Hand-over after the visit to the assay laboratory

They carry microplates by hand between readers, washers and stackers, and lose the night shift. They want a bench-top Cartesian robot with a vertical arm, a turning wrist and a servo gripper. We expect to sell 150 a year. Build cost should stay near €7,000.

**Work**
- Travel: X 500, Y 350, Z 260 mm; wrist ±270°; gripper stroke 58 mm. Payload 2 kg.
- Plates are 127.76 × 85.48 mm, gripped either way with at least 20 N. The lowest is gripped 20 mm above the deck.
- Repeatability ±0.1 mm.
- One plate moved every 10 s over full travel, two shifts a day.

**People**
- Staff work beside it without a fence, so contact forces must respect ISO/TS 15066.
- If the mains fails or someone presses stop, nothing may sink, and a 0.4 kg plate must stay in the gripper. One person must then be able to free a trapped hand.
- Its state must be visible from across the room.

**Place**
- It bolts to a shelf behind the deck, whose top is 360 mm above the deck. The shelf has eight M6 screws in two rows 72 mm apart at 240 mm pitch, and two 6 mm dowels 600 mm apart in the front row.
- Room: 1,100 mm along the shelf and 800 mm above it.
- The deck must stay open from the front and both sides. Nothing may stand on it or bridge it.
- One person lifts it into place: 25 kg at most.
- Dry, clean room at 15 to 30 °C, with some paper and plastic dust.

**Connections**
- 230 V mains here, 100 V in Japan. Power rating 365 W.
- There is no space for a cabinet. Mains, data and signal leads, and their two-contact stop button, plug straight into the robot.

---

**Keeping the deck open**

The open deck settles the layout. A portal would carry Y at both ends, which is stiffer, but its second rail would stand some 430 mm in front of the first and bridge the deck. So I take one fixed X beam on the shelf and a Y arm that sticks out from it.

For Z, a mast fixed to the arm with a sliding wrist would always hang down to its lowest point, about 117 mm above the deck, and sweep through the instruments. I let the whole column rise with the wrist. It then needs headroom: the cable arch on top reaches 697 mm above the shelf, inside the 800.

The column runs beside the arm. It is 80 mm wide and the arm only 98, so a passage through the middle would leave no arm. A 19 mm slot in the arm's side lets the carriage out to a 10 mm Z plate and the column.

I estimate 2.7 kg for the Z drive, 2.5 for the column, 0.6 for the gripper, and 2 for the load. At the tip that is 7.8 kg × 9.81 × 0.47 m = 36 N m on the X guides, and the arm adds about 10. Two size 15 rails 68 mm apart turn 46 N m into about 340 N a block, a small part of what such a block carries. The X rails are 690 mm long, because travel, blocks and buffers need 500 + 92 + 57 + 36 = 685.

The arm has one miniature size 15 rail with two blocks. The column hangs beside it and twists the arm, so the rail lies on a closed box in the extrusion. The whole section, box included, seats on an 8 mm root plate that is screwed and dowelled to the bracket.

**Pushing gently, and fast enough**

I choose 1.5 m/s for X and Y. A screw of 20 mm lead would have to turn at 4,500 rpm for that. Toothed belts do it at 1,125 rpm on X, cost less, and let a hand push the axis back. Low ratios also let a collision show in the motor current, so I add no force sensors.

- X: 0.64 N m on a 16-tooth, 5 mm pulley (80 mm a turn) gives 50 N, 150 N peak. About 13 kg at 5 m/s² needs 65 N, for short times only.
- Y: 0.32 N m at 60 mm a turn gives 33 N, 99 N peak. It moves 7.8 kg, so 39 N at the same acceleration.
- Z: column, gripper and load weigh 5.1 kg, or 50 N. The 0.32 N m motor alone would give 25 N. A 20:60 belt stage raises that to 72 N after losses, 215 N peak.
- Theta: 0.19 N m × 48/18 = 0.5 N m. A 2 kg plate-sized load and the gripper have about 0.005 kg m², and reaching 360°/s in 0.1 s takes 0.3 N m. The spindle runs in two 6804 bearings.

With the carriage at the motor end, only 122 mm of the X belt lies between clamp and pulley, and that run takes 138 N of the 150 N peak. A spring of 287 N sets about 143 N in each run. The 5 N left over is within a spring's tolerance, so the controller must keep the X peak lower for the belt to stay taut. At rest the motor's shaft takes the whole 287 N, and the Y motor's takes 200 N; peak force can add to both. Neither is shown to allow it: if the maker's limit is lower, the pulley needs an outer bearing.

**Nothing sinks, nothing drops**

A spring-applied 2 N m brake sits on the Z shaft, behind the first belt stage. At the lift pulley's 12.7 mm radius it holds 157 N against 50, even if the stage belt breaks. The lift pulley is cross-pinned, since a slipping set screw would drop the column. A button on the head frees the brake while it is held, and a battery in the beam feeds it when the mains is off.

In the gripper one pinion drives two racks. Each jaw has a long compression spring that pushes it shut: 10.7 N open, 7.6 N across a plate's short side. The motor's 0.18 N m on a 4.5 mm radius adds 20 N a jaw. A screw drive would also hold without power, but a trapped finger couldn't push it open.

**One cord in, four moving links**

With no cabinet allowed, the beam becomes the cabinet. Behind the rail wall is a closed box 64.5 mm deep for the supplies, the controller, the dump resistor and the X motor, which is 69 mm long and lies through a notch in that wall. All but the motor sit on one bent 5052 chassis that slides in from the end.

Four flat cables, 5.6 mm as a stack, run through carriers of 20 mm radius in the beam and the arm. A third carrier hangs beside the Z cover and feeds a stiff arch that rises with the column; a free loop there would be hit by the column. Arm, Z drive and column each have an interface board that takes off the motor there and passes the rest on. A slip ring in the wrist spares the gripper's lead 540° of twist. Elastic tape loops on flanged acetal rollers close both slots against dust.

**Making 150 a year**

The cost aim decides the long pieces. Milled from solid, the X body would start as 35 kg of aluminium, so the column, and the beam and arm with their long covers, are 6063 extrusions, with rail seats and the end caps' screw ports in the section. Plates, housings and brackets are milled from 6061, with inner corners open to ordinary cutters.

The Z and theta covers are moulded in ABS with 2.5 mm walls and 0.5° of draft. The Z cover is moulded with closed sides and its windows are milled afterwards, which keeps slides out of the tool. The arm's small end cap is milled from ABS, as it wouldn't repay a third tool. The cable arch, a closed duct round a half circle, is printed in PA12. Motors, guides, belts, bearings, brake and supplies are catalogue parts.

Assembly goes from the inside out: chassis into beam, X rails and drive, carriage and tape. The arm is built on its bracket and bolted on; then come the covers of beam and arm, the column with its Z drive, and last the covers of head and wrist, and the fingers. The Z motor plate is locked through holes in the large pulley, with the belt under tension. The encoder battery and the release button's battery each sit on a hatch at the back, with the same cover for both. The second hatch lies behind the 48 V supply, clear of the mains terminals.

**Against the visit's list**

All five travels are met, and so are the shelf's screws and dowels. The shelf must not stand out in front of the beam's foot, which an open jaw passes by about 6 mm; whether it does is still to be asked of the laboratory. With the shelf at 360 mm the pads' centres come down to 11 mm above the deck, so 20 is met. Length is 959 mm over the sockets, which leaves 141 for plugs. Height is met at 697 mm and the deck stays open. My tally of the mass comes to about 23 kg, without the second lift belt and the clutch described below; whether it stays under 25 with them is to be weighed.

A full cycle takes about 5 s: two X strokes at 0.65, four Z strokes at 0.6 and two jaw strokes at 0.6. The 10 s is met on paper at full speed; slower running near people uses up some of the spare 5 s. Two eight-hour shifts make 5,760 cycles a day; the life of belts, moving cables and slip ring at that rate is to be worked out. Repeatability is to be tested, above all at the tip with its single rail.

The pads close from 135 to 77 mm, so a plate fits either way, and grip force is met at 27 N a jaw. The axes carry 2 kg, but these fingers hold by friction. At a coefficient of 0.6 that is 33 N powered and 9 N without mains. A 0.4 kg plate (3.9 N) should stay, to be tested; a 2 kg load would fall without mains, and needs fingers that reach under it.

The brake holds the column without power, so nothing sinks once it has closed. It must close before the Z motor loses its current, also when the mains fails. The stop circuit cuts both at the same moment, so the controller must set the brake first, while the motor still holds; that timing is to be measured. A broken lift belt would still drop the column. A second lift belt on its own clamps, able to carry the column alone, must prevent that before release; the width it needs on pulley, idlers and column is to be worked out. Freeing a trapped hand is met for a helper with two hands, after a stop and without mains, and missed for someone alone with one hand free. With the button dead, the loaded column would have to be lifted against the brake, with about 157 + 50 = 207 N. Fingers caught between the column's rising stop block and the Z plate need it lowered instead, which would take about 157 − 3.1 × 9.81 = 127 N with the gripper empty. So eight lithium cells feed the button when the mains is off, for 0.8 A h / 0.4 A = 2 h on paper, and the controller checks their voltage at each start. With the button held, the other hand lifts the loaded column with about 207 − 157 = 50 N, and the empty one goes down under its own 30 N. But one hand can't hold the button and lift at once. Before release, a one-way clutch between brake disc and Z shaft, rated above the brake's 2 N m, must leave the column free to rise without the button, so that one hand lifts it with the same 50 N and it can't sink back; its room in the brake is to be worked out. ISO/TS 15066 is to be tested: the peaks of 150 N on X and 215 N on Z, plus 50 N of weight on the way down, mean that the controller must limit current, and speed near people.

The supplies accept 90 to 264 V, so both mains voltages are met. Their outputs add up to 365 W with losses on top, which at full load is more than the 365 W allowed. So the controller caps the 48 V output at 240 W: with 65 W at 24 V that makes 305 W, and leaves 60 W for the supplies' losses. X and Y speeding up together take (65 + 39) × 1.5 = 156 W at the belts, which the cap allows with 84 W over for motors and drives. Input power and the closed beam's temperature, also at the battery, are to be measured. The model still lacks the second lift belt and the one-way clutch. Mains, data, signals and the stop button all plug into the left end: met. The blue lens on the wrist shows the state; its visibility across the room is to be tested. The tapes keep out dust but are no tight seal, also to be tested.

The Y buffers are tight. I estimate that a full-speed crash uses nearly all of their 7 mm. With Z at the top and the jaws open, a finger meets the beam's foot after 5 to 6 mm of that squeeze. That stays open: the Y stroke must move some 4 mm further out, on a longer arm.

Cost isn't worked out, and must be set against the €7,000 before release. Belts, extrusions, only two moulds and catalogue drives serve it.

design.py (build123d, millimetres) builds the pieces and their assembly, and ends with product, the parts list, where each made piece names the folder of its shop programs. Its other words: bodies: what moves as one, the first standing still; joins: how the copies of a body hold; joints: a tree, each at 0 in the pose drawn; couples: gears, screws, belts and cables; springs: their two ends; cables: drawn only; order: each copy with the way it comes from, and how far; show: about six seconds of the product at work; stands: false if it is held, hung or bolted down; mounted: what a wall, door or bench holds; slings: cloth or cord fast to two bodies; yearly: how many are made in a year; spec: the ratings, loads, sizes and flows of such a product; drives: what moves each axis; tools: tool points with their payload. Part 1 of 5:

FILE: design.py
"""Collaborative cantilever Cartesian robot: X 500, Y 350, Z 260, theta +-270 degrees, gripper 58, payload 2 kg."""
import math
from collections import namedtuple
from functools import cache

from build123d import *


PX, NX, PY, NY, PZ, NZ = (1, 0, 0), (-1, 0, 0), (0, 1, 0), (0, -1, 0), (0, 0, 1), (0, 0, -1)
CUT, OWN = Mode.SUBTRACT, Location()
UP, DOWN = (Align.CENTER, Align.CENTER, Align.MIN), (Align.CENTER, Align.CENTER, Align.MAX)


def place(frame, at, up=PZ, x=None):
    """A frame at a point of another one, with its z along up."""
    return frame * Plane(origin=at, x_dir=x or (PY if up[0] else PX), z_dir=up).location


def pattern(frame, up, points):
    return [place(frame, point, up) for point in points]


def polar(radius, angle):
    return radius * math.cos(math.radians(angle)), radius * math.sin(math.radians(angle))


def span(pair):
    return pair[1] - pair[0]


def about(middle, width):
    return middle - width / 2, middle + width / 2


def grid(across, along):
    return [(i * across / 2, k * along / 2) for i in (-1, 1) for k in (-1, 1)]


# ---------------------------------------------------------------- Standard parts
CAP, BUTTON, SUNK, GRUB = "ISO4762", "ISO7380", "ISO10642", "ISO4026"
PITCH = {2: 0.4, 2.5: 0.45, 3: 0.5, 4: 0.7, 5: 0.8, 6: 1.0}
CLEAR = {2: 2.4, 2.5: 2.9, 3: 3.4, 4: 4.5, 5: 5.5, 6: 6.6}
HEAD = {2: 3.8, 2.5: 4.5, 3: 5.5, 4: 7, 5: 8.5, 6: 10}
COUNTERBORE = {2: 4.3, 3: 6.2, 4: 7.5, 5: 9, 6: 10.5}
HEX_KEY = {2: 1.5, 2.5: 2, 3: 2.5, 4: 3, 5: 4, 6: 5}
LEAD_IN, EDGE_BREAK, PRESS, LIGHT_PRESS, K5, SLIP = 0.4, 0.3, 0.02, 0.012, 0.006, 0.02
DOWEL_D, DOWEL_L, DOWEL_IN, COLLAR_D, COLLAR_T = 4, 12, 7, 6, 1
Bearing = namedtuple("Bearing", "bore ring outside width")
B695, B608, B6804 = Bearing(5, 7.6, 13, 4), Bearing(8, 12.5, 22, 7), Bearing(20, 23.8, 32, 7)
Guide = namedtuple("Guide", "rail_w rail_h pitch screw sink height block_w block_l gap across along thread")
EGH15 = Guide(15, 12.5, 60, 4, 5.3, 24, 34, 57, 4.5, 26, 26, 6)
MGN15 = Guide(15, 10, 40, 3, 4.5, 16, 32, 42, 4, 25, 20, 4.5)
MGN12 = Guide(12, 8, 25, 3, 4.5, 13, 27, 45, 3, 20, 20, 4)
MGN7 = Guide(7, 4.8, 15, 2, 2.3, 8, 17, 30.8, 1.5, 12, 13, 2.9)
Motor = namedtuple("Motor", "frame length pilot pilot_h circle screw shaft shaft_l rotor rotor_l")
M200W = Motor(60, 69, 50, 3, 70, 5, 14, 30, 30, 26)
M100W = Motor(40, 68, 30, 2.5, 46, 4, 8, 25, 20, 30)
M60W = Motor(28, 90, 20, 2, 28, 3, 5, 20, 15, 46)
SHAFT_FLAT, PLUG_OUT, PLUGS_FROM_END = 0.5, 8, (19, 7)
Belt = namedtuple("Belt", "pitch cord back groove depth flange")
HTD5, GT3 = Belt(5, 0.57, 1.5, 3.2, 2.2, 2), Belt(3, 0.38, 1.2, 2.1, 1.2, 1.4)
Pulley = namedtuple("Pulley", "belt teeth width bore hub hub_l screw screw_l")
DRIVE_PULLEY = Pulley(HTD5, 16, 14, 14, 26, 7, 4, 6)
LIFT_PULLEY, CROSS_PIN_D, CROSS_PIN_L = DRIVE_PULLEY._replace(screw=0), 3.5, 24
MOTOR_PULLEY = Pulley(GT3, 20, 10, 8, 16, 5, 3, 4)
Z_PULLEY = Pulley(GT3, 60, 10, 8, 20, 7, 4, 6)
THETA_PULLEY = Pulley(GT3, 48, 10, 20, 32, 7, 4, 6)
THETA_PINION = Pulley(GT3, 18, 10, 5, 12, 5.5, 3, 4)
Idler = namedtuple("Idler", "belt teeth width")
X_IDLER, Y_IDLER = Idler(HTD5, 16, 13), Idler(GT3, 24, 10)
FLANGE_T, KEY_HOLE = 1, 8
WIDE_BELT, NARROW_BELT = 12, 9


def tip_r(pulley):
    return round(pulley.teeth * pulley.belt.pitch / math.tau - pulley.belt.cord, 2)


def hub_middle(pulley):
    return -(pulley.width + pulley.hub_l) / 2 - FLANGE_T


def bearing_floor(bearing):
    """From an idler's middle to the floor of each bearing seat."""
    return IDLER_W / 2 - bearing.width


# ---------------------------------------------------------------- Strokes, and where the axes stand
X_STROKE, Y_STROKE, Z_STROKE, THETA_RANGE, JAW_STROKE = 500, 350, 260, 270, 29
X_NOW, Y_NOW, Y_TO_TIP = 183, -403, 26
X_OVERTRAVEL, OVERTRAVEL = 3, 1  # from the software limit to the buffer

# ---------------------------------------------------------------- Pieces that the axes share
IDLER_W, IDLER_FLANGE, IDLER_SPIGOT, IDLER_LAND, SHIM_D, SHIM_T, AXLE_D = 15, 28, 17, 1, 7, 0.5, 5
IDLER_STACK, STAKE_OVER, STAKE_W = IDLER_W + 2 * SHIM_T, 0.4, 2
SLIDE_SPAN, SLIDE_W, SLIDE_T, SLIDE_WEB, SLIDE_LOCKS, ADJUST = (-32, 10), 16, 7, 3, (-18, -26), 2
TENSION_SIDE, TENSION_UP, TENSION_EAR, TENSION_W, X_LUG, Y_LUG = 20, 5.5, (-12, -6), 8, (17, 22), (-1, 5)
TENSION_BLOCK_HOLES = ((22, -20), (22, 4))
CHEEK_H = 6  # a cheek beside each slide's nose keeps it square against the spring's offset pull
SPRING_D, SPRING_WIRE, SPRING_COILS, SPRING_L, SPRING_FREE = 9, 1.8, 5, 16, 19.5  # 200 N on the Y idler and on the Z lift belt
X_SPRING_D, X_SPRING_WIRE, X_SPRING_COILS, X_SPRING_FREE = 10, 2, 4, 19.6  # 287 N on the X idler
STOP_L, STOP_W, STOP_H, STOP_BASE, STOP_POST, STOP_HOLES, BUFFER_UP = 32, 13, 21, 11, 12, (18, 27), 16
Buffer = namedtuple("Buffer", "d height squeeze")
X_BUFFER, Y_BUFFER, Z_BUFFER, STUD_L = Buffer(16, 30, 15), Buffer(15, 15, 7), Buffer(10, 8, 4), 6
CLAMP_L, CLAMP_SPAN, CLAMP_T, CLAMP_HEEL, CLAMP_SCREWS, ANCHOR_L = 24, (-7, 14.8), 4, 13, ((-6, 9.5), (6, 9.5)), 26
ROLLER_D, ROLLER_FLANGE, ROLLER_BORE, ROLLER_CUP, ROLLER_PLAY, TAPE_T = 12, 15, 5.2, 9.4, 0.4, 0.5
CHAIN_W, CHAIN_H, CHAIN_R, CHAIN_WALL, TONGUE_L, TONGUE_T, TONGUE_HOLES = 15, 10, 20, 1.3, 18, 2, (5, 13)
BOARD_T, BOARD_HOLE, BOARD_MARGIN, SPACER_H, SPACER_STUD, PLUG_H, POWER_PLUG_H = 1.6, 3.2, 4.5, 6, 4, 10, 17.5
RIBBONS = (("power", 1.5, -2.05), ("power", 1.5, -0.55), ("signal", 1.3, 0.85), ("signal", 1.3, 2.15))  # flat cables 10 wide: thickness, and place in their stack

# ---------------------------------------------------------------- X beam: origin under the middle of its front face
BEAM = Pos(0, 0, 360.5)
BEAM_L, BEAM_D, BEAM_H, BEAM_CROWN, X_CAP_L = 868, 125, 123, 9, 28
BEAM_END = BEAM_L / 2
WINDOW, FOOT, FOOT_H = (43, 108), (6, 119), 7
CAP_Y, CAP_Z, CAP_R, CAP_FACE = (8, 117), (7, 117), 1.5, -BEAM_END - X_CAP_L
X_WALL, X_ROOF, X_CAP_END, PORT_R = 3, 2, 4, 4.5
FLOOR, LEDGE, LEDGE_T, RELIEF, RELIEF_H = 3, 24, 5, (39, 97), 6
WEB, BACK, BOX_TOP, PAD = (49, 54.5), (119, 122), (118.5, 121), 47
MOUNT_X, MOUNT_Y, MOUNT_DOWELS = (-360, -120, 120, 360), (32, 104), (-300, 300)
X_RAIL_Z, X_RAIL_L, X_BLOCK_X = (34, 102), 690, (-46, 46)
X_BELT_Y, X_BELT_Z, X_MOTOR_X, X_IDLER_X = 34, 68, 385, -375
X_BELT_TOP = X_BELT_Z + tip_r(DRIVE_PULLEY)
X_PLATE_W, X_PLATE_T, X_PLATE_HOLES = 76, 5, grid(64, 74)
TAPE_Y, TAPE_Z = 11, (42, 109)
X_ROLLER_Y, ROLLER_BAR_Z, ROLLER_BAR_T, ROLLER_BAR_HOLES, X_ROLLER_L, X_ROLLER_SINK = (17.5, 111.5), (35, 40.5), 14, (14, 29), 65, 5
CABLE_SLOT = ((-34, -6), (9, 23))
HATCH, HATCH_LAP, HATCH_T, HATCH_STEP = ((-380, -185), (11, 43)), 10, 2, 530  # the second hatch lies clear of the mains terminals
FRONT_SCREW_X, FRONT_SCREW_Y = (-300, 0, 300), 18
X_CHAIN_Y, X_CHAIN_FIXED, X_CHAIN_BEND, X_CHAIN_MOUTH = 19.5, -100, -166, -118
CHASSIS_X, CHASSIS_Y, CHASSIS_H, CHASSIS_T, CHASSIS_NUTS, CHASSIS_NUT_Y = (-425, 342), (60, 94), 110, 2, (-390, -150, 60, 300), 84
CHASSIS_FACE, STANDOFF_L, CLINCH_HOLE, STANDOFF_HOLE = CHASSIS_Y[0] + CHASSIS_T, 8, 5.4, 4.2
Unit = namedtuple("Unit", "x z length width height holes")
SUPPLY_48 = Unit(228, 62, 220, 62, 31, grid(200, 46))
SUPPLY_24 = Unit(52, 61, 99, 97, 30, grid(80, 70))
RESISTOR = Unit(-125, 34, 50, 29, 16, [(-20, -10.5), (20, 10.5)])
CUT_OUT = Unit(-125, 55, 32, 11, 16, [(-12, 0), (12, 0)])
MAINS_AT = (-20, 66)  # where the mains lead comes through the chassis
EARTH_AT, BODY_EARTH_AT, CAP_EARTH_AT, LUG_D, LUG_T = (-70, 34), (-415, 33), (20, 26), 9, 1
Socket = namedtuple("Socket", "y z width height depth holes")
INLET, ETHERNET = Socket(90, 19.2, 27, 31, 22, 36), Socket(48, 62, 17, 17, 13, 27)  # IEC 60320 C14 and RJ45
SERIAL, STOP_IO = Socket(88, 62, 19, 11, 8, 25), Socket(69, 90, 41, 11, 8, 47)  # D-sub 9 and 25
POD_Y, POD_Z, POD_STEP, POD_D, POD_WALL, POD_FACE, POD_SCREW_IN, POD_WAY = (28, 110), (12, 106), (67.5, 42), 30, 2, 3, 3.5, ((53, 65), (15, 35))

# ---------------------------------------------------------------- X carriage
CAR = BEAM * Pos(X_NOW, 0, 0)
CAR_W, BRACKET_FRONT, TAPE_SCREW_X, TAPE_SCREW_Z = 150, -2, (-66, 66), (55, 97)
CAR_Z, CAR_BACK, BRACKET_STEP, ANCHOR_SEAT = (16, 120), PAD - EGH15.height, 4, 19
BRACKET_HOLES = [(x, 24) for x in (-69, 69)] + [(x, 114) for x in (-69, 0, 69)]
BRACKET_DOWELS, CAR_GROOVE = [(-46, 114), (46, 114)], (28, 40.5)
STRIP_W, STRIP_L, STRIP_T = 10, 60, 1

# ---------------------------------------------------------------- Y arm: origin under the middle of its root
ARM_UP = 19
ARM = CAR * Pos(0, BRACKET_FRONT, ARM_UP)
ARM_L, ARM_W, ARM_H, ARM_BULGE, ARM_CROWN, Y_CAP_L = 479, 94, 94, 2, 8, 23
SLOT, SLOT_L, NOTCH_Z, NOTCH_L = (52, 71), 460, 42, 29
Y_CAP_X, Y_CAP_Z = (-40, 40), (6, 88)
Y_WALL, Y_ROOF, Y_FLOOR, DECK, DECK_T, DECK_EDGE, Y_SEAM = 3, 2, 4, 20, 5, 3, 92
ROOT_T, BOX_PORT, ROOT_PLATE_HOLES, ROOT_DOWELS = 8, (8, 5), ((12, 30), (12, 80), (42.5, 80)), ((-4, 30), (28, 30))
ROOT_PORTS, RIB_Z, RIB_FACE, COVER_RIB = [(-43, 30), (42.5, 30), (-43, 78)], 62, -38.5, (-44.5, -36)
Y_COVER_SCREWS, Y_MOTOR_ROOM = (-30, -240, -440), 186
Y_RAIL_X, Y_RAIL_Y, Y_RAIL_L = 19, -240, 454
Y_MOTOR_AT, Y_PLATE_T, Y_BELT_Z, Y_IDLER_Y = (-18, -29, 72.5), 4, 84, -471.5
Y_BELT_SIDE = Y_MOTOR_AT[0] + tip_r(MOTOR_PULLEY)
Y_IDLER_X = Y_BELT_SIDE - tip_r(Y_IDLER)
Y_SHELF_Z, Y_SHELF_END, Y_SHELF_HOLES, Y_BUFFER_AT = (56, 69), -440, (-447, -472), (12, 60)
TIP_T, TIP_HOLES, TIP_NOSE, TIP_PLAY, TIP_RELIEF_H = 12, ((-18, RIB_Z), ROOT_PORTS[1]), 4, 0.5, 20
Y_ROLLER_X, Y_ROLLER_Y, PILLAR_L, Y_ROLLER_L, Y_TAPE_Z = 29.5, (-9, -472), 30, 25, (51.5, 73.5)
Y_CHAIN_X, Y_CHAIN_FIXED, Y_CHAIN_BEND, Y_CHAIN_MOUTH = -8, -260, -429, -10

# ---------------------------------------------------------------- Y carriage and Z drive: on the arm's centre line
HEAD_STOCK = ARM * Pos(0, Y_NOW, 0)
Z_COVER_X, Z_COVER_STEP_X, Z_COVER_D, Z_COVER_R, COVER_WALL = (-49, 47), 60, 120, 13, 2.5
Z_COVER_Z, Z_COVER_STEP_Z, Z_COVER_CROWN, Z_COVER_SCREWS = (92, 320), 271, 10, (-22, 22)
DRAFT = 0.5  # on the two moulded covers
SLOPE = math.tan(math.radians(DRAFT))
Y_MID, Y_BLOCK_Y, Y_TABLE_Z, Y_TABLE_Y = 14, (-9, 37), (36, 44), (-28, 56)
Y_JAW_OFFSET, Y_JAW_L, Y_JAW_R = -5, 22, 8.5  # the belt arm's jaw
UPRIGHT_X, TAB_FRONT, TAB_END, CABLE_GAP, TAB_SCREWS, TAB_DOWELS = (36, 44), -21, 42, 12, (-3, 28), (-14, 37)
Y_TAPE_CLAMP, Y_TAPE_SCREWS, UPRIGHT_TOP = (-28, -2), ((-22, 78), (-8, 78)), 82.5
Z_PLATE_X, Z_PLATE_FRONT, Z_PLATE_Z, Z_PLATE_NOTCH = (51, 61), -34, (12, 265), 33
Z_RAIL_Y, Z_BLOCK_Z, Z_SHELF_Z, Z_SHELF_HOLES = -19, (30, 154), (125, 133), (-2, 30)
Z_SHAFT_AT, Z_CENTRES, Z_STAGE_Y = (17, 198), 72.5, -31.5
Z_IDLER_D, Z_IDLER_FLANGE, Z_IDLER_X, Z_IDLER_GAP, Z_SLEEVE_D, Z_SLEEVE_COLLAR = 38, 41, 46.5, 49, 12, 2
Z_HOUSING_Y, Z_HOUSING_GAP, Z_HOUSING_H, Z_HOUSING_BACK = (-16, 36), (-4, 25), 60, -9
Z_MOTOR_PLATE_T, Z_MOTOR_LOCKS = 4, grid(28, 28)
BRAKE_D, BRAKE_L, BRAKE_CIRCLE = 64, 18, 58
ARCH_W, ARCH_H, ARCH_R, ARCH_AT, ARCH_FACETS = 22, 15, 78, (18, 327), 7
ARCH_WALL, ARCH_TONGUE_L, ARCH_HOLES, ARCH_LUG_T = 1.5, 22, (9.5, 17.5), 6
EAR_AT, EAR_T, EAR_H, EAR_END = (26, 286.5), 5, 16, 32
Z_CHAIN_X, Z_CHAIN_BEND, Z_CHAIN_FIXED, Z_CHAIN_MOUTH = ARCH_AT[0] - ARCH_R, 25, 157, 232
Z_SHELF_LEFT = Z_COVER_X[0] + COVER_WALL + 0.5
HOLDER_Y, HOLDER_Z, HOLDER_T, HOLDER_LUG_T, HOLDER_HOLES = (6, 46), (97, 219), 4, 8, (12, 22)
COLUMN_WINDOW = (about(0, 84), (0, Z_COVER_Z[1]))
HOLDER_WINDOW = (about(sum(HOLDER_Y) / 2, span(HOLDER_Y) + 1.6), (0, HOLDER_Z[1] + 0.6))
GROMMET_AT, GROMMET_D, GROMMET_SLIT, RELEASE_AT, RELEASE_D, RELEASE_L = (34, 205), 18, 5, (18, 182), 12, 14

# ---------------------------------------------------------------- Z column and wrist: origin at the foot of its outer face
COLUMN_OUT, COLUMN_DOWN = 80, -269
COLUMN = HEAD_STOCK * Pos(COLUMN_OUT, 0, COLUMN_DOWN)
COLUMN_L, COLUMN_W, COLUMN_D, TOP_BLOCK_D, TOP_BLOCK_H, GROOVE_W, GROOVE_D = 543, 80, 17, 32, 25, 4, 1.5
COLUMN_WALL, Z_RAIL_MID, Z_RAIL_L, Z_ANCHOR_Z, Z_ANCHOR_T, Z_TENSION_Y = 6, 234, 445, (150, 525), 7, 3
Z_BUFFER_AT, Z_STOP_Y, TOP_BLOCK_HOLES, WELL_FLOOR = (-25, -27), 27, ((-4.2, -35.8), (-4.2, 35.8)), 4
THETA_ROWS = ((0, 66), (75, 66), (150, 66), (225, 61), (300, 49), (369, 32))  # height, depth at the corners
THETA_CROWN, LENS_H, LENS_RIM, LENS_R = 10, 8, 6, 4
THETA_TOP = THETA_ROWS[-1][0]
THETA_X, THETA_COVER_SCREW_X = 39, 8
HOUSING_Z, HOUSING_D, HOUSING_NECK, HOUSING_HOLES = (4, 66), 42, 28, [(y, z) for y in (-8, 8) for z in (24, 58)]
THETA_BELT_Z, THETA_SHELF_Z, THETA_PLATE_T, THETA_CENTRES, THETA_ANGLE = 80, (96, 104), 4, 32.9, 137
THETA_MOTOR_AT = (THETA_X + polar(THETA_CENTRES, THETA_ANGLE)[0], polar(THETA_CENTRES, THETA_ANGLE)[1])
THETA_LOCKS, TOP_BAR_Z, THETA_REAR_SCREW_X = ((19, -1), (38, 29)), 350, 50
SPINDLE_L, SPINDLE_BORE, SPINDLE_FLANGE, SPINDLE_FLANGE_T, WRIST_CIRCLE, WRIST_PILOT = 94, 8, 63, 5, 54, 16
WRIST_ANGLES, WRIST_PIN_AT, WRIST_KEY_AT, SHORT_DOWEL_L = (81, 99, 261, 279), (0, -18), (THETA_X, -WRIST_CIRCLE / 2), 10
LOCKNUT_H, SLIP_D, SLIP_HOLES = 6, 12.5, (polar(9.5, 45), polar(9.5, 225))

# ---------------------------------------------------------------- Gripper: origin on its top face
GRIPPER = COLUMN * Pos(THETA_X, 0, -2)
GRIP_W, GRIP_L, GRIP_H, MOUTH_W, MOUTH_Z = 44, 100, 45, 30, (-37, -5)
FINGER_Y, FINGER_T, FINGER_STEM, FINGER_HEAD, FINGER_Z, FINGER_HOLES = -74, 6, 10, (26, 12), -16.5, (-8, 8)
TOE_X, TOE_Z, PAD_D, PAD_H = 15, -104, 7, 6.5
GRIP_WALL, GRIP_END, GRIP_TOP, GRIP_CORNER, LID_T, LID_HOLES = 2.5, 7, 5, 4.2, 2, grid(26, 92)
JAW_RAIL_AT, JAW_RAIL_L, JAW_BLOCK_Y, JAW_Z = (10, -11), 62, -26.5, (-18, -13)
JAW_PAD_L, FORK_Y, FORK_PLAY, STOP_BOSS_X = 29, (2.5, 4.5), 0.3, 10.5
JAW_STOP = FORK_Y[1] + JAW_STROKE + 0.5
MODULE, PINION_TEETH, BACKLASH, PINION_Z, PINION_HUB, PINION_HUB_D = 0.5, 18, 0.05, (-22.4, -18.4), 3.8, 7.5
RACK_Y, RACK_BACK, RACK_T, RACK_HOLES = (-35.3, 5.5), 9.3, 4, ((7.2, -24), (7.2, 0))
GRIP_PLATE_Z, GRIP_PLATE_L, GRIP_PLATE_HOLES = (-26.5, -24.5), 84, ((17, 37), (-17, -37))
GRIP_MOTOR_D, GRIP_MOTOR_L, GRIP_MOTOR_OFFSET, GRIP_SHAFT, GRIP_MOTOR_HOLES, GRIP_CABLE = 34, 16, 20, 4, ((0, -11), (0, 11)), (0.5, 30)
ROD_X, ROD_Z, ROD_D, ROD_L, ROD_THREAD_L, ROD_HEAD_D, ROD_HEAD_T, ROD_SLOT, ROD_KEY_ROOM = 13.4, -22.2, 5, 70, 4.5, 8, 1.5, 7.2, 2.4
JAW_SPRING_D, JAW_SPRING_WIRE, JAW_SPRING_COILS, JAW_SPRING_FREE = 7.5, 0.65, 44, 122  # pushes its jaw shut with 10.7 N open and 7 N closed

# ---------------------------------------------------------------- Boards: size, and the places of their sockets
Board = namedtuple("Board", "length width sockets")
CONTROLLER = Board(250, 100, {"48 V": (-114, 30), "dump": (-114, 10), "24 V": (-114, -8), "release battery": (-114, -24), "X motor": (-92, -40), "arm power": (-34, -41), "X encoder": (18, -43),
                              "arm signal": (42, -43), "battery": (62, -43), "ethernet": (118, 30), "serial": (118, 10), "stop and I/O": (117, -20)})
PEG_HOLE, X_SOCKET_PEGS = 3, ((-8, 3.2), (8, 3.2))  # for the pegs of a Molex Mega-Fit header
DUMP = Board(60, 44, {"bus": (21, 0), "resistor": (-21, 0)})
INTERFACE = Board(84, 38, {"power in": (-20, -7), "power out": (20, -7), "motor": (0, -7), "signal in": (-21, 12), "signal out": (21, 12), "encoder": (0, 13),
                           "brake": (-37, 0), "release": (37, 0)})
GRIP_BOARD = Board(66, 60, {"feed": (-27, 0), "slip ring": (0, 24), "lamp": (28, 12)})
LAMP = Board(30, 66, {"feed": (4, -18)})
LAMP_HOLES, LAMP_NOTCH = ((-11.2, -24), (-11.2, 24)), ((-7, 16), (-10, 10))


def board_holes(board):
    across, along = board.length - 2 * BOARD_MARGIN, board.width - 2 * BOARD_MARGIN
    return grid(across, along) + ([(0, -along / 2), (0, along / 2)] if board is CONTROLLER else [])


# ---------------------------------------------------------------- Places
X_RAILS = [place(BEAM, (0, PAD, z), NY) for z in X_RAIL_Z]
X_BLOCKS = [place(CAR, (x, PAD, z), NY) for z in X_RAIL_Z for x in X_BLOCK_X]
Y_RAIL = place(ARM, (Y_RAIL_X, Y_RAIL_Y, DECK), PZ, PY)
Y_BLOCKS = [place(HEAD_STOCK, (Y_RAIL_X, y, DECK), PZ, PY) for y in Y_BLOCK_Y]
Z_RAIL = place(COLUMN, (-COLUMN_WALL, Z_RAIL_Y, Z_RAIL_MID), NX, PZ)
Z_BLOCKS = [place(HEAD_STOCK, (COLUMN_OUT - COLUMN_WALL, Z_RAIL_Y, z), NX, PZ) for z in Z_BLOCK_Z]
JAWS = [GRIPPER, GRIPPER * Rot(0, 0, 180)]
JAW_RAILS = [place(jaw, (*JAW_RAIL_AT, -GRIP_TOP), NZ, PY) for jaw in JAWS]
JAW_BLOCKS = [place(jaw, (JAW_RAIL_AT[0], JAW_BLOCK_Y, -GRIP_TOP), NZ, PY) for jaw in JAWS]

X_MOTOR = place(BEAM, (X_MOTOR_X, PAD, X_BELT_Z), NY, NX)
Y_MOTOR = place(ARM, Y_MOTOR_AT, PZ, NY)
Z_SHAFT = place(HEAD_STOCK, (Z_SHAFT_AT[0], 0, Z_SHAFT_AT[1]), PY, PZ)
Z_MOTOR = place(HEAD_STOCK, (Z_SHAFT_AT[0], Z_HOUSING_Y[0], Z_SHAFT_AT[1] + Z_CENTRES), NY, NX)
Z_BRAKE = Z_SHAFT * Pos(0, 0, Z_HOUSING_Y[1])
Z_BEARINGS = [Z_SHAFT * Pos(0, 0, y) for y in (Z_HOUSING_Y[0], Z_HOUSING_Y[1] - B608.width - 0.2)]
THETA_MOTOR = place(COLUMN, (*THETA_MOTOR_AT, THETA_SHELF_Z[0]), NZ)
THETA_BEARINGS = [COLUMN * Pos(THETA_X, 0, z) for z in (HOUSING_Z[0], HOUSING_Z[1] - B6804.width)]
SLIP_RING = COLUMN * Pos(THETA_X, 0, THETA_SHELF_Z[1])
GRIP_MOTOR = GRIPPER * Pos(0, 0, GRIP_PLATE_Z[0])
PINION = GRIPPER * Pos(0, 0, PINION_Z[0])

X_PULLEY, Z_LIFT = X_MOTOR * Pos(0, 0, PAD - X_BELT_Y) * Rot(180, 0, 0), Z_SHAFT * Pos(0, 0, Y_MID)
CROSS_PIN = place(Z_LIFT, (0, 0, hub_middle(LIFT_PULLEY)), PX)
MOTOR_PULLEYS = [Y_MOTOR * Pos(0, 0, Y_BELT_Z - Y_MOTOR_AT[2]) * Rot(180, 0, 0), Z_MOTOR * Pos(0, 0, Z_HOUSING_Y[0] - Z_STAGE_Y)]
Z_WHEEL = Z_SHAFT * Pos(0, 0, Z_STAGE_Y)
THETA_WHEEL = COLUMN * Pos(THETA_X, 0, THETA_BELT_Z)
THETA_DRIVER = THETA_MOTOR * Pos(0, 0, THETA_SHELF_Z[0] - THETA_BELT_Z)

SLIDES = [place(BEAM, (X_IDLER_X, WEB[0], X_BELT_Z), NY, NX), place(ARM, (Y_IDLER_X, Y_IDLER_Y, Y_SHELF_Z[1]), PZ, NY)]
IDLERS = [slide * Pos(0, 0, SLIDE_T + IDLER_STACK / 2) for slide in SLIDES]
Z_IDLER_Z = about(Z_SHAFT_AT[1], Z_IDLER_GAP)
Z_IDLERS = pattern(HEAD_STOCK, PY, [(Z_IDLER_X, Y_MID, z) for z in Z_IDLER_Z])
IDLER_BEARINGS, Z_IDLER_BEARINGS = ([idler * Rot(turn, 0, 0) * Pos(0, 0, bearing_floor(bearing)) for idler in idlers for turn in (180, 0)] for idlers, bearing in ((IDLERS, B695), (Z_IDLERS, B608)))
TENSIONERS = [place(slide, (lug[1], TENSION_SIDE, TENSION_UP), PX) for slide, lug in zip(SLIDES, (X_LUG, Y_LUG))]
TENSIONERS += [COLUMN * Pos(-COLUMN_WALL - Z_ANCHOR_T / 2, Z_TENSION_Y, COLUMN_L + WELL_FLOOR)]

X_STOP = X_STROKE / 2 + X_OVERTRAVEL + ANCHOR_L / 2 + X_BUFFER.height
Y_STOPS = about(Y_NOW - Y_TO_TIP + Y_STROKE / 2 + Y_MID, Y_STROKE + ANCHOR_L + 2 * (OVERTRAVEL + Y_BUFFER.height))
Z_STOP = Z_PLATE_NOTCH - COLUMN_DOWN - Z_STROKE - OVERTRAVEL - Z_BUFFER.height
STOPS = [place(BEAM, (way[0] * X_STOP, WEB[0], X_BELT_Z), NY, way) for way in (NX, PX)] + [place(COLUMN, (-COLUMN_WALL, Z_STOP_Y, Z_STOP), NX, NZ)]
X_BUFFERS = [place(stop, (0, 0, BUFFER_UP), NX) for stop in STOPS[:2]]
Y_BUFFERS = [place(ARM, (Y_BUFFER_AT[0], y, Y_BUFFER_AT[1]), way) for y, way in zip(Y_STOPS, (PY, NY))]
Z_BUFFERS = [place(COLUMN, (*Z_BUFFER_AT, COLUMN_L), NZ), place(STOPS[2], (0, 0, BUFFER_UP), NX)]
BUFFER_POST_L = -Y_STOPS[1] - ROOT_T

ANCHORS = [place(CAR, (0, X_BELT_Y, X_BELT_TOP), PZ, NX), place(HEAD_STOCK, (Y_BELT_SIDE, Y_MID + Y_JAW_OFFSET, Y_BELT_Z), PX, NY)]
ANCHORS += [place(COLUMN, (-COLUMN_WALL - Z_ANCHOR_T, Y_MID, z), NX, PZ) for z in Z_ANCHOR_Z]
CLAMPS = [anchor * Pos(0, 0, kind.back) for anchor, kind in zip(ANCHORS, (HTD5, GT3, HTD5, HTD5))]
ANCHOR_PIN = ANCHORS[2] * Pos((ANCHOR_L + DOWEL_D) / 2, 0, -Z_ANCHOR_T)

X_ROLLER_X = BEAM_END + ROLLER_BAR_T / 2
ROLLER_BARS = [BEAM * Pos(side * X_ROLLER_X, 0, 0) for side in (-1, 1)]
X_ROLLERS = [bar * Pos(0, y, ROLLER_BAR_Z[1]) for bar in ROLLER_BARS for y in X_ROLLER_Y]
Y_ROLLERS = [ARM * Pos(Y_ROLLER_X, y, DECK + PILLAR_L) for y in Y_ROLLER_Y]
X_CHAIN = BEAM * Pos(X_CHAIN_BEND, X_CHAIN_Y, FLOOR + CHAIN_H / 2 + CHAIN_R)
Y_CHAIN = place(ARM, (Y_CHAIN_X, Y_CHAIN_BEND, Y_FLOOR + CHAIN_H / 2 + CHAIN_R), PZ, PY)
Z_CHAIN = place(HEAD_STOCK, (Z_CHAIN_X, CHAIN_R, Z_CHAIN_BEND), PY, PZ)
Z_GROMMET, RELEASE = place(HEAD_STOCK, (Z_SHELF_LEFT, *GROMMET_AT), NX), place(HEAD_STOCK, (Z_SHELF_LEFT - HOLDER_T, *RELEASE_AT), NX)
BONDS = [BEAM * Pos(*BODY_EARTH_AT, FLOOR), place(BEAM, (X_CAP_END - X_CAP_L - BEAM_END, *CAP_EARTH_AT), PX)]
STRIPS = pattern(CAR, NY, [(x, TAPE_Y, sum(TAPE_Z) / 2) for x in TAPE_SCREW_X])
RIGHT_CAP, LEFT_CAP = BEAM * Pos(BEAM_END, 0, 0), BEAM * Pos(-BEAM_END, BEAM_D, 0) * Rot(0, 0, 180)
Y_CAP = ARM * Pos(0, -ARM_L, 0)
BACK_COVER = place(BEAM, (sum(HATCH[0]) / 2, BACK[1], sum(HATCH[1]) / 2), PY, NX)
BACK_COVERS = [BACK_COVER, Pos(HATCH_STEP, 0, 0) * BACK_COVER]
SOCKETS = {socket: place(BEAM, (CAP_FACE - POD_D * (socket is not INLET), socket.y, socket.z), NX) for socket in (INLET, ETHERNET, SERIAL, STOP_IO)}
POD, WRIST_PIN = BEAM * Pos(CAP_FACE, 0, 0), GRIPPER * Pos(*WRIST_PIN_AT)
POD_HOLES = [(y + way * POD_SCREW_IN, z) for y, way, low in zip(POD_Y, (1, -1), (POD_Z[0], POD_STEP[1])) for z in (low + POD_SCREW_IN, POD_Z[1] - POD_SCREW_IN)]


def on_chassis(x, z, up=0):
    return place(BEAM, (x, CHASSIS_FACE + up, z), PY, NX)


CONTROLLER_AT, DUMP_AT = on_chassis(-295, 61, STANDOFF_L - CHASSIS_T), on_chassis(-125, 84, STANDOFF_L - CHASSIS_T)
INTERFACES = [place(ARM, (-18, -135, Y_FLOOR + SPACER_H), PZ, NY), place(HEAD_STOCK, (-22, 0, Z_SHELF_Z[1] + SPACER_H), PZ, NY), place(COLUMN, (SPACER_H, -12, 212), PX, NZ)]
GRIP_BOARD_AT, LAMP_AT = place(COLUMN, (SPACER_H, 0, 291), PX, PZ), COLUMN * Pos(15.5, 0, TOP_BAR_Z - BOARD_T)

# ---------------------------------------------------------------- Screws: seats face the head; grip is what lies between seat and thread
Screws = namedtuple("Screws", "body kind d length grip seats")


def rail_holes(guide, length):
    count = int((length - 8) // guide.pitch) + 1
    return [(k - (count - 1) / 2) * guide.pitch for k in range(count)]


def rail_screws(body, guide, rails, rail_l, length):
    grip = guide.rail_h - guide.sink
    return Screws(body, CAP, guide.screw, length, grip, [rail * Pos(x, 0, grip) for rail in rails for x in rail_holes(guide, rail_l)])


def block_screws(body, guide, blocks, length, grip):
    return Screws(body, CAP, guide.screw, length, grip, [block * Pos(x, y, guide.height + grip) for block in blocks for x, y in grid(guide.along, guide.across)])


def motor_holes(motor):
    return [polar(motor.circle / 2, angle) for angle in range(135, 495, 90 if motor is M200W else 180)]


def face_screws(body, kind, d, length, grip, frames, points):
    return Screws(body, kind, d, length, grip, [frame * Pos(x, y, grip) for frame in frames for x, y in points])


def pulley_screw(body, pulley, at):
    """A set screw on the shaft's flat; all of them go in with thread lock."""
    seat = (pulley.bore / 2 - SHAFT_FLAT + pulley.screw_l, 0, hub_middle(pulley))
    return Screws(body, GRUB, pulley.screw, pulley.screw_l, 0, [place(at, seat, PX)])


def board_screws(body, board, at, length=6):
    return Screws(body, CAP, 3, length, BOARD_T, [at * Pos(x, y, BOARD_T) for x, y in board_holes(board)])


SCREWS = {
    "X rail screw": rail_screws("beam", EGH15, X_RAILS, X_RAIL_L, 14),
    "X stop screw": face_screws("beam", CAP, 4, 16, STOP_BASE, STOPS[:2], [(x, 0) for x in STOP_HOLES]),
    "X slide screw": face_screws("beam", CAP, 4, 8, SLIDE_WEB, SLIDES[:1], [(x, 0) for x in SLIDE_LOCKS]),
    "X idler screw, thread lock": face_screws("beam", CAP, AXLE_D, 22, IDLER_STACK, [SLIDES[0] * Pos(0, 0, SLIDE_T)], [(0, 0)]),
    "Tension block screw": face_screws("beam", CAP, 4, 16, 2 * TENSION_UP, SLIDES[:1], TENSION_BLOCK_HOLES),
    "X tension screw": Screws("beam", CAP, 4, 50, SPRING_L + X_LUG[1] - TENSION_EAR[1], [TENSIONERS[0] * Pos(0, 0, SPRING_L)]),
    "X motor screw, thread lock": face_screws("beam", CAP, 5, 12, X_PLATE_T, [X_MOTOR], motor_holes(M200W)),
    "X motor plate screw": face_screws("beam", CAP, 4, 12, X_PLATE_T, [X_MOTOR], X_PLATE_HOLES),
    "X pulley set screw": pulley_screw("x rotor", DRIVE_PULLEY, X_PULLEY),
    "Roller bar screw": Screws("beam", CAP, 4, 20, ROLLER_BAR_T, [place(bar, (way[0] * ROLLER_BAR_T / 2, (PAD + WEB[1]) / 2, z), way) for bar, way in zip(ROLLER_BARS, (NX, PX)) for z in ROLLER_BAR_HOLES]),
    "Front cover screw": face_screws("beam", SUNK, 3, 8, FLOOR, [BEAM], [(x, FRONT_SCREW_Y) for x in FRONT_SCREW_X]),
    "X carrier foot screw": face_screws("beam", SUNK, 3, 10, FLOOR + TONGUE_T, [BEAM], [(X_CHAIN_FIXED + x, X_CHAIN_Y) for x in TONGUE_HOLES]),
    "X cap screw": Screws("beam", CAP, 4, 30, 22, [place(cap, (22, y, z), PX) for cap in (RIGHT_CAP, LEFT_CAP) for y in CAP_Y for z in CAP_Z]),
    "Socket screw": Screws("beam", CAP, 3, 6, 2, [at * Pos(side * socket.holes / 2, 0, 2) for socket, at in SOCKETS.items() for side in (-1, 1)]),
    "Socket housing screw": Screws("beam", CAP, 3, 10, X_CAP_END, pattern(POD, PX, [(X_CAP_END, y, z) for y, z in POD_HOLES])),
    "Back cover screw": face_screws("beam", BUTTON, 3, 5, HATCH_T, BACK_COVERS, grid(HATCH[0][1] - HATCH[0][0] + HATCH_LAP, 18)),
    "Battery screw": face_screws("beam", BUTTON, 3, 6, HATCH_T, BACK_COVERS, [(-22, 0), (22, 0)]),
    "Earth screw": face_screws("beam", CAP, 4, 5, LUG_T, BONDS, [(0, 0)]),
    "Chassis screw": Screws("beam", BUTTON, 4, 10, FLOOR + FOOT_H - RELIEF_H, pattern(BEAM, NZ, [(x, CHASSIS_NUT_Y, RELIEF_H - FOOT_H) for x in CHASSIS_NUTS])),
    "Supply screw": Screws("beam", CAP, 3, 8, CHASSIS_T, [place(on_chassis(unit.x, unit.z), (x, y, -CHASSIS_T), NZ) for unit in (SUPPLY_48, SUPPLY_24, RESISTOR, CUT_OUT) for x, y in unit.holes]),
    "Controller screw": board_screws("beam", CONTROLLER, CONTROLLER_AT, 8),
    "Dump board screw": board_screws("beam", DUMP, DUMP_AT, 8),
    "X block screw": block_screws("arm", EGH15, X_BLOCKS, 12, 7.2),
    "X anchor screw, thread lock": Screws("arm", CAP, 4, 12, 3, pattern(CAR, NY, [(x, ANCHOR_SEAT - 3, X_BELT_Z - 2) for x in (-7, 7)])),
    "X clamp screw": face_screws("arm", SUNK, 4, 12, CLAMP_T + HTD5.back, ANCHORS[:1], CLAMP_SCREWS),
    "X carrier head screw": face_screws("arm", SUNK, 3, 8, TONGUE_T, [CAR * Pos(X_CHAIN_MOUTH, X_CHAIN_Y, FLOOR + 2 * CHAIN_R)], [(x, 0) for x in TONGUE_HOLES]),
    "Bracket screw, thread lock": Screws("arm", CAP, 4, 12, 2.8, pattern(CAR, NY, [(x, TAPE_Y - 2.8, z) for x, z in BRACKET_HOLES])),
    "X tape screw": Screws("arm", BUTTON, 4, 12, 0, pattern(CAR, NY, [(x, TAPE_Y - STRIP_T - 12, z) for x in TAPE_SCREW_X for z in TAPE_SCREW_Z])),
    "Arm root screw": Screws("arm", CAP, 5, 30, 7.5 + ROOT_T, pattern(ARM, PY, [(x, 7.5, z) for x, z in (*ROOT_PORTS, (ROOT_PORTS[0][0], RIB_Z))])),
    "Root plate screw, thread lock": Screws("arm", CAP, 5, 14, 7.5, pattern(ARM, PY, [(x, 7.5, z) for x, z in ROOT_PLATE_HOLES])),
    "Rail box screw": Screws("arm", SUNK, 4, 16, ROOT_T, pattern(ARM, PY, [(x, 0, z) for x, z in (BOX_PORT, (Y_CAP_X[1], Y_CAP_Z[0]))])),
    "Buffer post screw": Screws("arm", SUNK, 4, 16, ROOT_T, [place(ARM, (Y_BUFFER_AT[0], 0, Y_BUFFER_AT[1]), PY)]),
    "Root block screw": Screws("arm", CAP, 4, 16, 8, pattern(ARM, PY, [(43.5, 8, z) for z in (NOTCH_Z + 7, SLOT[1] - 7)])),
    "Y motor plate screw": Screws("arm", CAP, 4, 12, 5.5, pattern(ARM, PY, [(Y_MOTOR_AT[0] + x, 5.5, Y_MOTOR_AT[2] + 8) for x in (-11, 11)])),
    "Y motor screw, thread lock": face_screws("arm", CAP, 4, 12, Y_PLATE_T, [Y_MOTOR], motor_holes(M100W)),
    "Y pulley set screw": pulley_screw("y rotor", MOTOR_PULLEY, MOTOR_PULLEYS[0]),
    "Y rail screw": rail_screws("arm", MGN15, [Y_RAIL], Y_RAIL_L, 10),
    "Y shelf screw": Screws("arm", CAP, 4, 16, 6, pattern(ARM, NX, [(RIB_FACE - 6, y, RIB_Z) for y in Y_SHELF_HOLES])),
    "Tip plate screw": Screws("arm", CAP, 5, 25, TIP_T, pattern(Y_CAP, NY, [(x, -TIP_T, z) for x, z in TIP_HOLES])),
    "Y slide screw": face_screws("arm", CAP, 4, 12, SLIDE_WEB, SLIDES[1:], [(x, 0) for x in SLIDE_LOCKS]),
    "Y idler screw, thread lock": face_screws("arm", CAP, AXLE_D, 22, IDLER_STACK, [SLIDES[1] * Pos(0, 0, SLIDE_T)], [(0, 0)]),
    "Y tension screw": Screws("arm", CAP, 4, 35, SPRING_L + Y_LUG[1] - TENSION_EAR[1], [TENSIONERS[1] * Pos(0, 0, SPRING_L)]),
    "Y carrier foot screw": face_screws("arm", SUNK, 3, 6, TONGUE_T, [ARM * Pos(Y_CHAIN_X, Y_CHAIN_FIXED, Y_FLOOR)], [(0, y) for y in TONGUE_HOLES]),
    "Y board screw": board_screws("arm", INTERFACE, INTERFACES[0]),
    "Y cover screw": Screws("arm", BUTTON, 3, 8, 2.5, pattern(ARM, NX, [(COVER_RIB[0] - 2.5, y, Y_CAP_Z[1] - 0.5) for y in Y_COVER_SCREWS])),
    "Y cap screw": Screws("arm", CAP, 4, 25, 17, pattern(Y_CAP, NY, [(x, -17, z) for z in Y_CAP_Z for x in Y_CAP_X])),
    "Y block screw": block_screws("head", MGN15, Y_BLOCKS, 8, 4.5),
    "Belt arm screw": face_screws("head", CAP, 3, 20, 13, [HEAD_STOCK * Pos(15, Y_MID, Y_TABLE_Z[1])], [(0, -9), (0, 9)]),
    "Y clamp screw": face_screws("head", SUNK, 4, 12, CLAMP_T + GT3.back, ANCHORS[1:2], CLAMP_SCREWS),
    "Y tape screw": Screws("head", SUNK, 3, 12, UPRIGHT_X[1] - UPRIGHT_X[0] + TAPE_T, pattern(HEAD_STOCK, PX, [(UPRIGHT_X[1], y, z) for y, z in Y_TAPE_SCREWS])),
    "Y carrier head screw": face_screws("head", SUNK, 3, 8, TONGUE_T, [HEAD_STOCK * Pos(Y_CHAIN_X, Y_CHAIN_MOUTH, Y_TABLE_Z[1])], [(0, y) for y in TONGUE_HOLES]),
    "Z plate screw, thread lock": Screws("head", CAP, 6, 16, 3.7, pattern(HEAD_STOCK, PX, [(Z_PLATE_X[0] + 3.7, y, sum(SLOT) / 2) for y in TAB_SCREWS])),
    "Z block screw": block_screws("head", MGN12, Z_BLOCKS, 10, 6.8),
    "Z shelf screw": Screws("head", CAP, 4, 12, 5, pattern(HEAD_STOCK, PX, [(Z_PLATE_X[0] + 5, y, sum(Z_SHELF_Z) / 2) for y in Z_SHELF_HOLES])),
    "Z housing screw": Screws("head", CAP, 4, 12, 5, pattern(HEAD_STOCK, PX, [(Z_PLATE_X[0] + 5, sum(Z_HOUSING_Y) / 2 + y, Z_SHAFT_AT[1] + z) for y, z in grid(41, 28)])),
    "Z motor plate screw": face_screws("head", CAP, 4, 12, Z_MOTOR_PLATE_T, [Z_MOTOR * Pos(0, Z_CENTRES, 0)], Z_MOTOR_LOCKS),
    "Z motor screw, thread lock": face_screws("head", CAP, 4, 12, Z_MOTOR_PLATE_T, [Z_MOTOR], motor_holes(M100W)),
    "Brake screw": face_screws("head", CAP, 3, 20, BRAKE_L - 3.5, [Z_BRAKE], [polar(BRAKE_CIRCLE / 2, angle) for angle in (90, 210, 330)]),
    "Z motor set screw": pulley_screw("z rotor", MOTOR_PULLEY, MOTOR_PULLEYS[1]),
    "Z wheel set screw": pulley_screw("z shaft", Z_PULLEY, Z_WHEEL),
    "Z idler screw, thread lock": Screws("head", CAP, AXLE_D, 50, Z_HOUSING_GAP[1] - Z_HOUSING_Y[0], pattern(HEAD_STOCK, NY, [(Z_IDLER_X, Z_HOUSING_Y[0], z) for z in Z_IDLER_Z])),
    "Z board screw": board_screws("head", INTERFACE, INTERFACES[1]),
    "Z cover screw": Screws("head", SUNK, 3, 8, COVER_WALL, [place(HEAD_STOCK, (x, way[1] * Z_COVER_D / 2, sum(Z_SHELF_Z) / 2), way) for way in (NY, PY) for x in Z_COVER_SCREWS]),
    "Carrier holder screw": Screws("head", SUNK, 4, 10, HOLDER_T, pattern(HEAD_STOCK, NX, [(Z_SHELF_LEFT - HOLDER_T, y, sum(Z_SHELF_Z) / 2) for y in HOLDER_HOLES])),
    "Z carrier foot screw": Screws("head", SUNK, 3, 8, TONGUE_T, pattern(HEAD_STOCK, PY, [(Z_CHAIN_X, 2 * CHAIN_R + TONGUE_T - CHAIN_H / 2, Z_CHAIN_FIXED + z) for z in TONGUE_HOLES])),
    "Z rail screw": rail_screws("column", MGN12, [Z_RAIL], Z_RAIL_L, 8),
    "Z stop screw": face_screws("column", CAP, 4, 16, STOP_BASE, STOPS[2:], [(x, 0) for x in STOP_HOLES]),
    "Z anchor screw": Screws("column", CAP, 4, 12, Z_ANCHOR_T, [anchor * Pos(-6, Z_TENSION_Y - Y_MID, 0) for anchor in ANCHORS[2:]]),
    "Z clamp screw": face_screws("column", SUNK, 4, 12, CLAMP_T + HTD5.back, ANCHORS[2:], CLAMP_SCREWS),
    "Z tension screw": Screws("column", CAP, 4, 35, SPRING_L + WELL_FLOOR + COLUMN_L - Z_ANCHOR_Z[1] - ANCHOR_L / 2, [TENSIONERS[2] * Pos(0, 0, SPRING_L)]),
    "Top block screw": face_screws("column", CAP, 3, 20, 13, [COLUMN * Pos(0, 0, COLUMN_L)], TOP_BLOCK_HOLES),
    "Theta housing screw": Screws("column", SUNK, 4, 16, COLUMN_WALL, pattern(COLUMN, NX, [(-COLUMN_WALL, y, z) for y, z in HOUSING_HOLES])),
    "Theta shelf screw": Screws("column", SUNK, 4, 12, COLUMN_WALL, pattern(COLUMN, NX, [(-COLUMN_WALL, y, sum(THETA_SHELF_Z) / 2) for y in (-26, -6)])),
    "Theta top screw": Screws("column", SUNK, 4, 12, COLUMN_WALL, pattern(COLUMN, NX, [(-COLUMN_WALL, y, TOP_BAR_Z + 11) for y in (-8, 8)])),
    "Theta motor screw, thread lock": face_screws("column", CAP, 3, 8, THETA_PLATE_T, [THETA_MOTOR], motor_holes(M60W)),
    "Theta plate screw": face_screws("column", CAP, 4, 12, THETA_SHELF_Z[1] - THETA_SHELF_Z[0], [COLUMN * Pos(0, 0, THETA_SHELF_Z[0])], THETA_LOCKS),
    "Slip ring screw": face_screws("column", CAP, 2, 6, 2, [SLIP_RING], SLIP_HOLES),
    "Theta motor set screw": pulley_screw("theta rotor", THETA_PINION, THETA_DRIVER),
    "Theta pulley set screw": pulley_screw("wrist", THETA_PULLEY, THETA_WHEEL),
    "Theta board screw": board_screws("column", INTERFACE, INTERFACES[2]),
    "Gripper board screw": board_screws("column", GRIP_BOARD, GRIP_BOARD_AT),
    "Lamp board screw": Screws("column", CAP, 3, 8, BOARD_T, pattern(LAMP_AT, NZ, [(x, y, 0) for x, y in LAMP_HOLES])),
    "Arch ear screw": Screws("column", BUTTON, 4, 10, EAR_T, [place(HEAD_STOCK, (COLUMN_OUT + EAR_T, *EAR_AT), PX)]),
    "Z carrier head screw": Screws("column", SUNK, 3, 12, TONGUE_T + ARCH_LUG_T, pattern(HEAD_STOCK, PY, [(Z_CHAIN_X, TONGUE_T - CHAIN_H / 2, Z_CHAIN_MOUTH + z) for z in TONGUE_HOLES])),
    "Arch head screw": Screws("column", SUNK, 3, 8, TONGUE_T, pattern(COLUMN, PX, [(ARCH_AT[0] + ARCH_R - ARCH_H / 2 - COLUMN_OUT + TONGUE_T, 0, THETA_TOP + LENS_H - z) for z in ARCH_HOLES])),

    "Theta cover screw": Screws("column", SUNK, 3, 8, COVER_WALL, [place(COLUMN, (x, way[1] * (COLUMN_W / 2 - SLOPE * x), z), way) for x, z, way in (
        (THETA_COVER_SCREW_X, HOUSING_Z[0] + 4, NY), (THETA_COVER_SCREW_X, HOUSING_Z[0] + 4, PY), (THETA_COVER_SCREW_X, sum(THETA_SHELF_Z) / 2, NY), (THETA_REAR_SCREW_X, sum(THETA_SHELF_Z) / 2, PY))]),
    "Wrist screw, thread lock": face_screws("wrist", SUNK, 3, 10, SPINDLE_FLANGE_T, [GRIPPER], [polar(WRIST_CIRCLE / 2, angle) for angle in WRIST_ANGLES]),
    "Jaw rail screw": rail_screws("wrist", MGN7, JAW_RAILS, JAW_RAIL_L, 6),
    "Gripper motor screw, thread lock": face_screws("wrist", CAP, 3, 6, 2, [GRIP_MOTOR], GRIP_MOTOR_HOLES),
    "Gripper plate screw": Screws("wrist", CAP, 2.5, 6, 2, pattern(GRIP_MOTOR, NZ, [(x, y, 0) for x, y in GRIP_PLATE_HOLES])),
    "Gripper lid screw": Screws("wrist", SUNK, 2.5, 6, LID_T, pattern(GRIPPER, NZ, [(x, y, -GRIP_H) for x, y in LID_HOLES])),
    "Pinion set screw": Screws("pinion", GRUB, 2, 2, 0, [place(PINION, (GRIP_SHAFT / 2 - SHAFT_FLAT + 2, 0, -PINION_HUB / 2), PX)]),
}
for side, jaw, block in zip(("Front", "Rear"), JAWS, JAW_BLOCKS):
    SCREWS[f"{side} jaw screw"] = block_screws(f"{side.lower()} jaw", MGN7, [block], 5, 2.8)
    SCREWS[f"{side} rack screw"] = Screws(f"{side.lower()} jaw", CAP, 2, 8, RACK_T, pattern(jaw, NZ, [(x, y, JAW_Z[0] - RACK_T) for x, y in RACK_HOLES]))
    SCREWS[f"{side} finger screw"] = Screws(f"{side.lower()} jaw", CAP, 3, 8, 3, pattern(jaw, NY, [(x, FINGER_Y - 3, FINGER_Z) for x in FINGER_HOLES]))

STANDOFFS = [seat * Pos(0, 0, -BOARD_T - STANDOFF_L) for name in ("Controller screw", "Dump board screw") for seat in SCREWS[name].seats]
SPACERS = [seat * Pos(0, 0, -BOARD_T - SPACER_H) for name in ("Y", "Z", "Theta", "Gripper") for seat in SCREWS[f"{name} board screw"].seats]
ARCH_NUTS = [place(seat, (0, 0, -TONGUE_T - ARCH_LUG_T), NZ) for seat in SCREWS["Z carrier head screw"].seats]
DOWELS = pattern(CAR, NY, [(x, TAPE_Y, z) for x, z in BRACKET_DOWELS]) + pattern(HEAD_STOCK, PX, [(Z_PLATE_X[0], y, sum(SLOT) / 2) for y in TAB_DOWELS])
DOWELS += pattern(ARM, NY, [(x, 0, z) for x, z in ROOT_DOWELS])
PADS = [place(jaw, (x, FINGER_Y, TOE_Z), PY) for jaw in JAWS for x in (-TOE_X, TOE_X)]
SPRING_RODS = [place(jaw, (ROD_X, JAW_STOP, ROD_Z), NY) for jaw in JAWS]
JAW_SPRING_L = FORK_Y[0] + ROD_L - JAW_STOP
JAW_SPRINGS = [place(jaw, (ROD_X, FORK_Y[0], ROD_Z), NY) for jaw in JAWS]


# ---------------------------------------------------------------- Sketches and features
def at_x(x):
    """Sketch in y and z; extrudes toward +x."""
    return Plane.YZ.offset(x)


def at_y(y):
    """Sketch in x and z; extrudes toward -y."""
    return Plane.XZ.offset(-y)


def at_z(z):
    return Plane.XY.offset(z)


def outline(*corners):
    """A polygon; a third number rounds that corner."""
    with BuildSketch() as sketch:
        with BuildLine():
            Polyline(*[corner[:2] for corner in corners], close=True)
        make_face()
        for u, v, radius in (corner for corner in corners if len(corner) == 3):
            fillet(sketch.vertices().sort_by_distance((u, v, 0))[0], radius)
    return sketch.sketch


def rectangle(u, v, radius=0):
    with BuildSketch() as sketch:
        with Locations((sum(u) / 2, sum(v) / 2)):
            RectangleRounded(span(u), span(v), radius) if radius else Rectangle(span(u), span(v))
    return sketch.sketch


def circles(d, points=((0, 0),)):
    with BuildSketch() as sketch:
        with Locations(*points):
            Circle(d / 2)
    return sketch.sketch


def slots(width, travel, points, angle=0):
    with BuildSketch() as sketch:
        with Locations(*points):
            SlotCenterToCenter(travel, width, rotation=angle)
    return sketch.sketch


def hexagon(flats):
    with BuildSketch() as sketch:
        RegularPolygon(flats / 2, 6, major_radius=False)
    return sketch.sketch


def half_section(*corners):
    """(radius, z) corners of a turned piece."""
    return Plane.XZ * outline(*corners)


def screw_port(d, at, angle):
    """The core hole of a thread in an extrusion, open toward angle."""
    core = d - PITCH[d]
    with BuildSketch() as sketch:
        with Locations(at):
            Circle(core / 2)
            Rectangle(PORT_R + 1.5, 0.55 * core, rotation=angle, align=(Align.MIN, Align.CENTER))
    return sketch.sketch
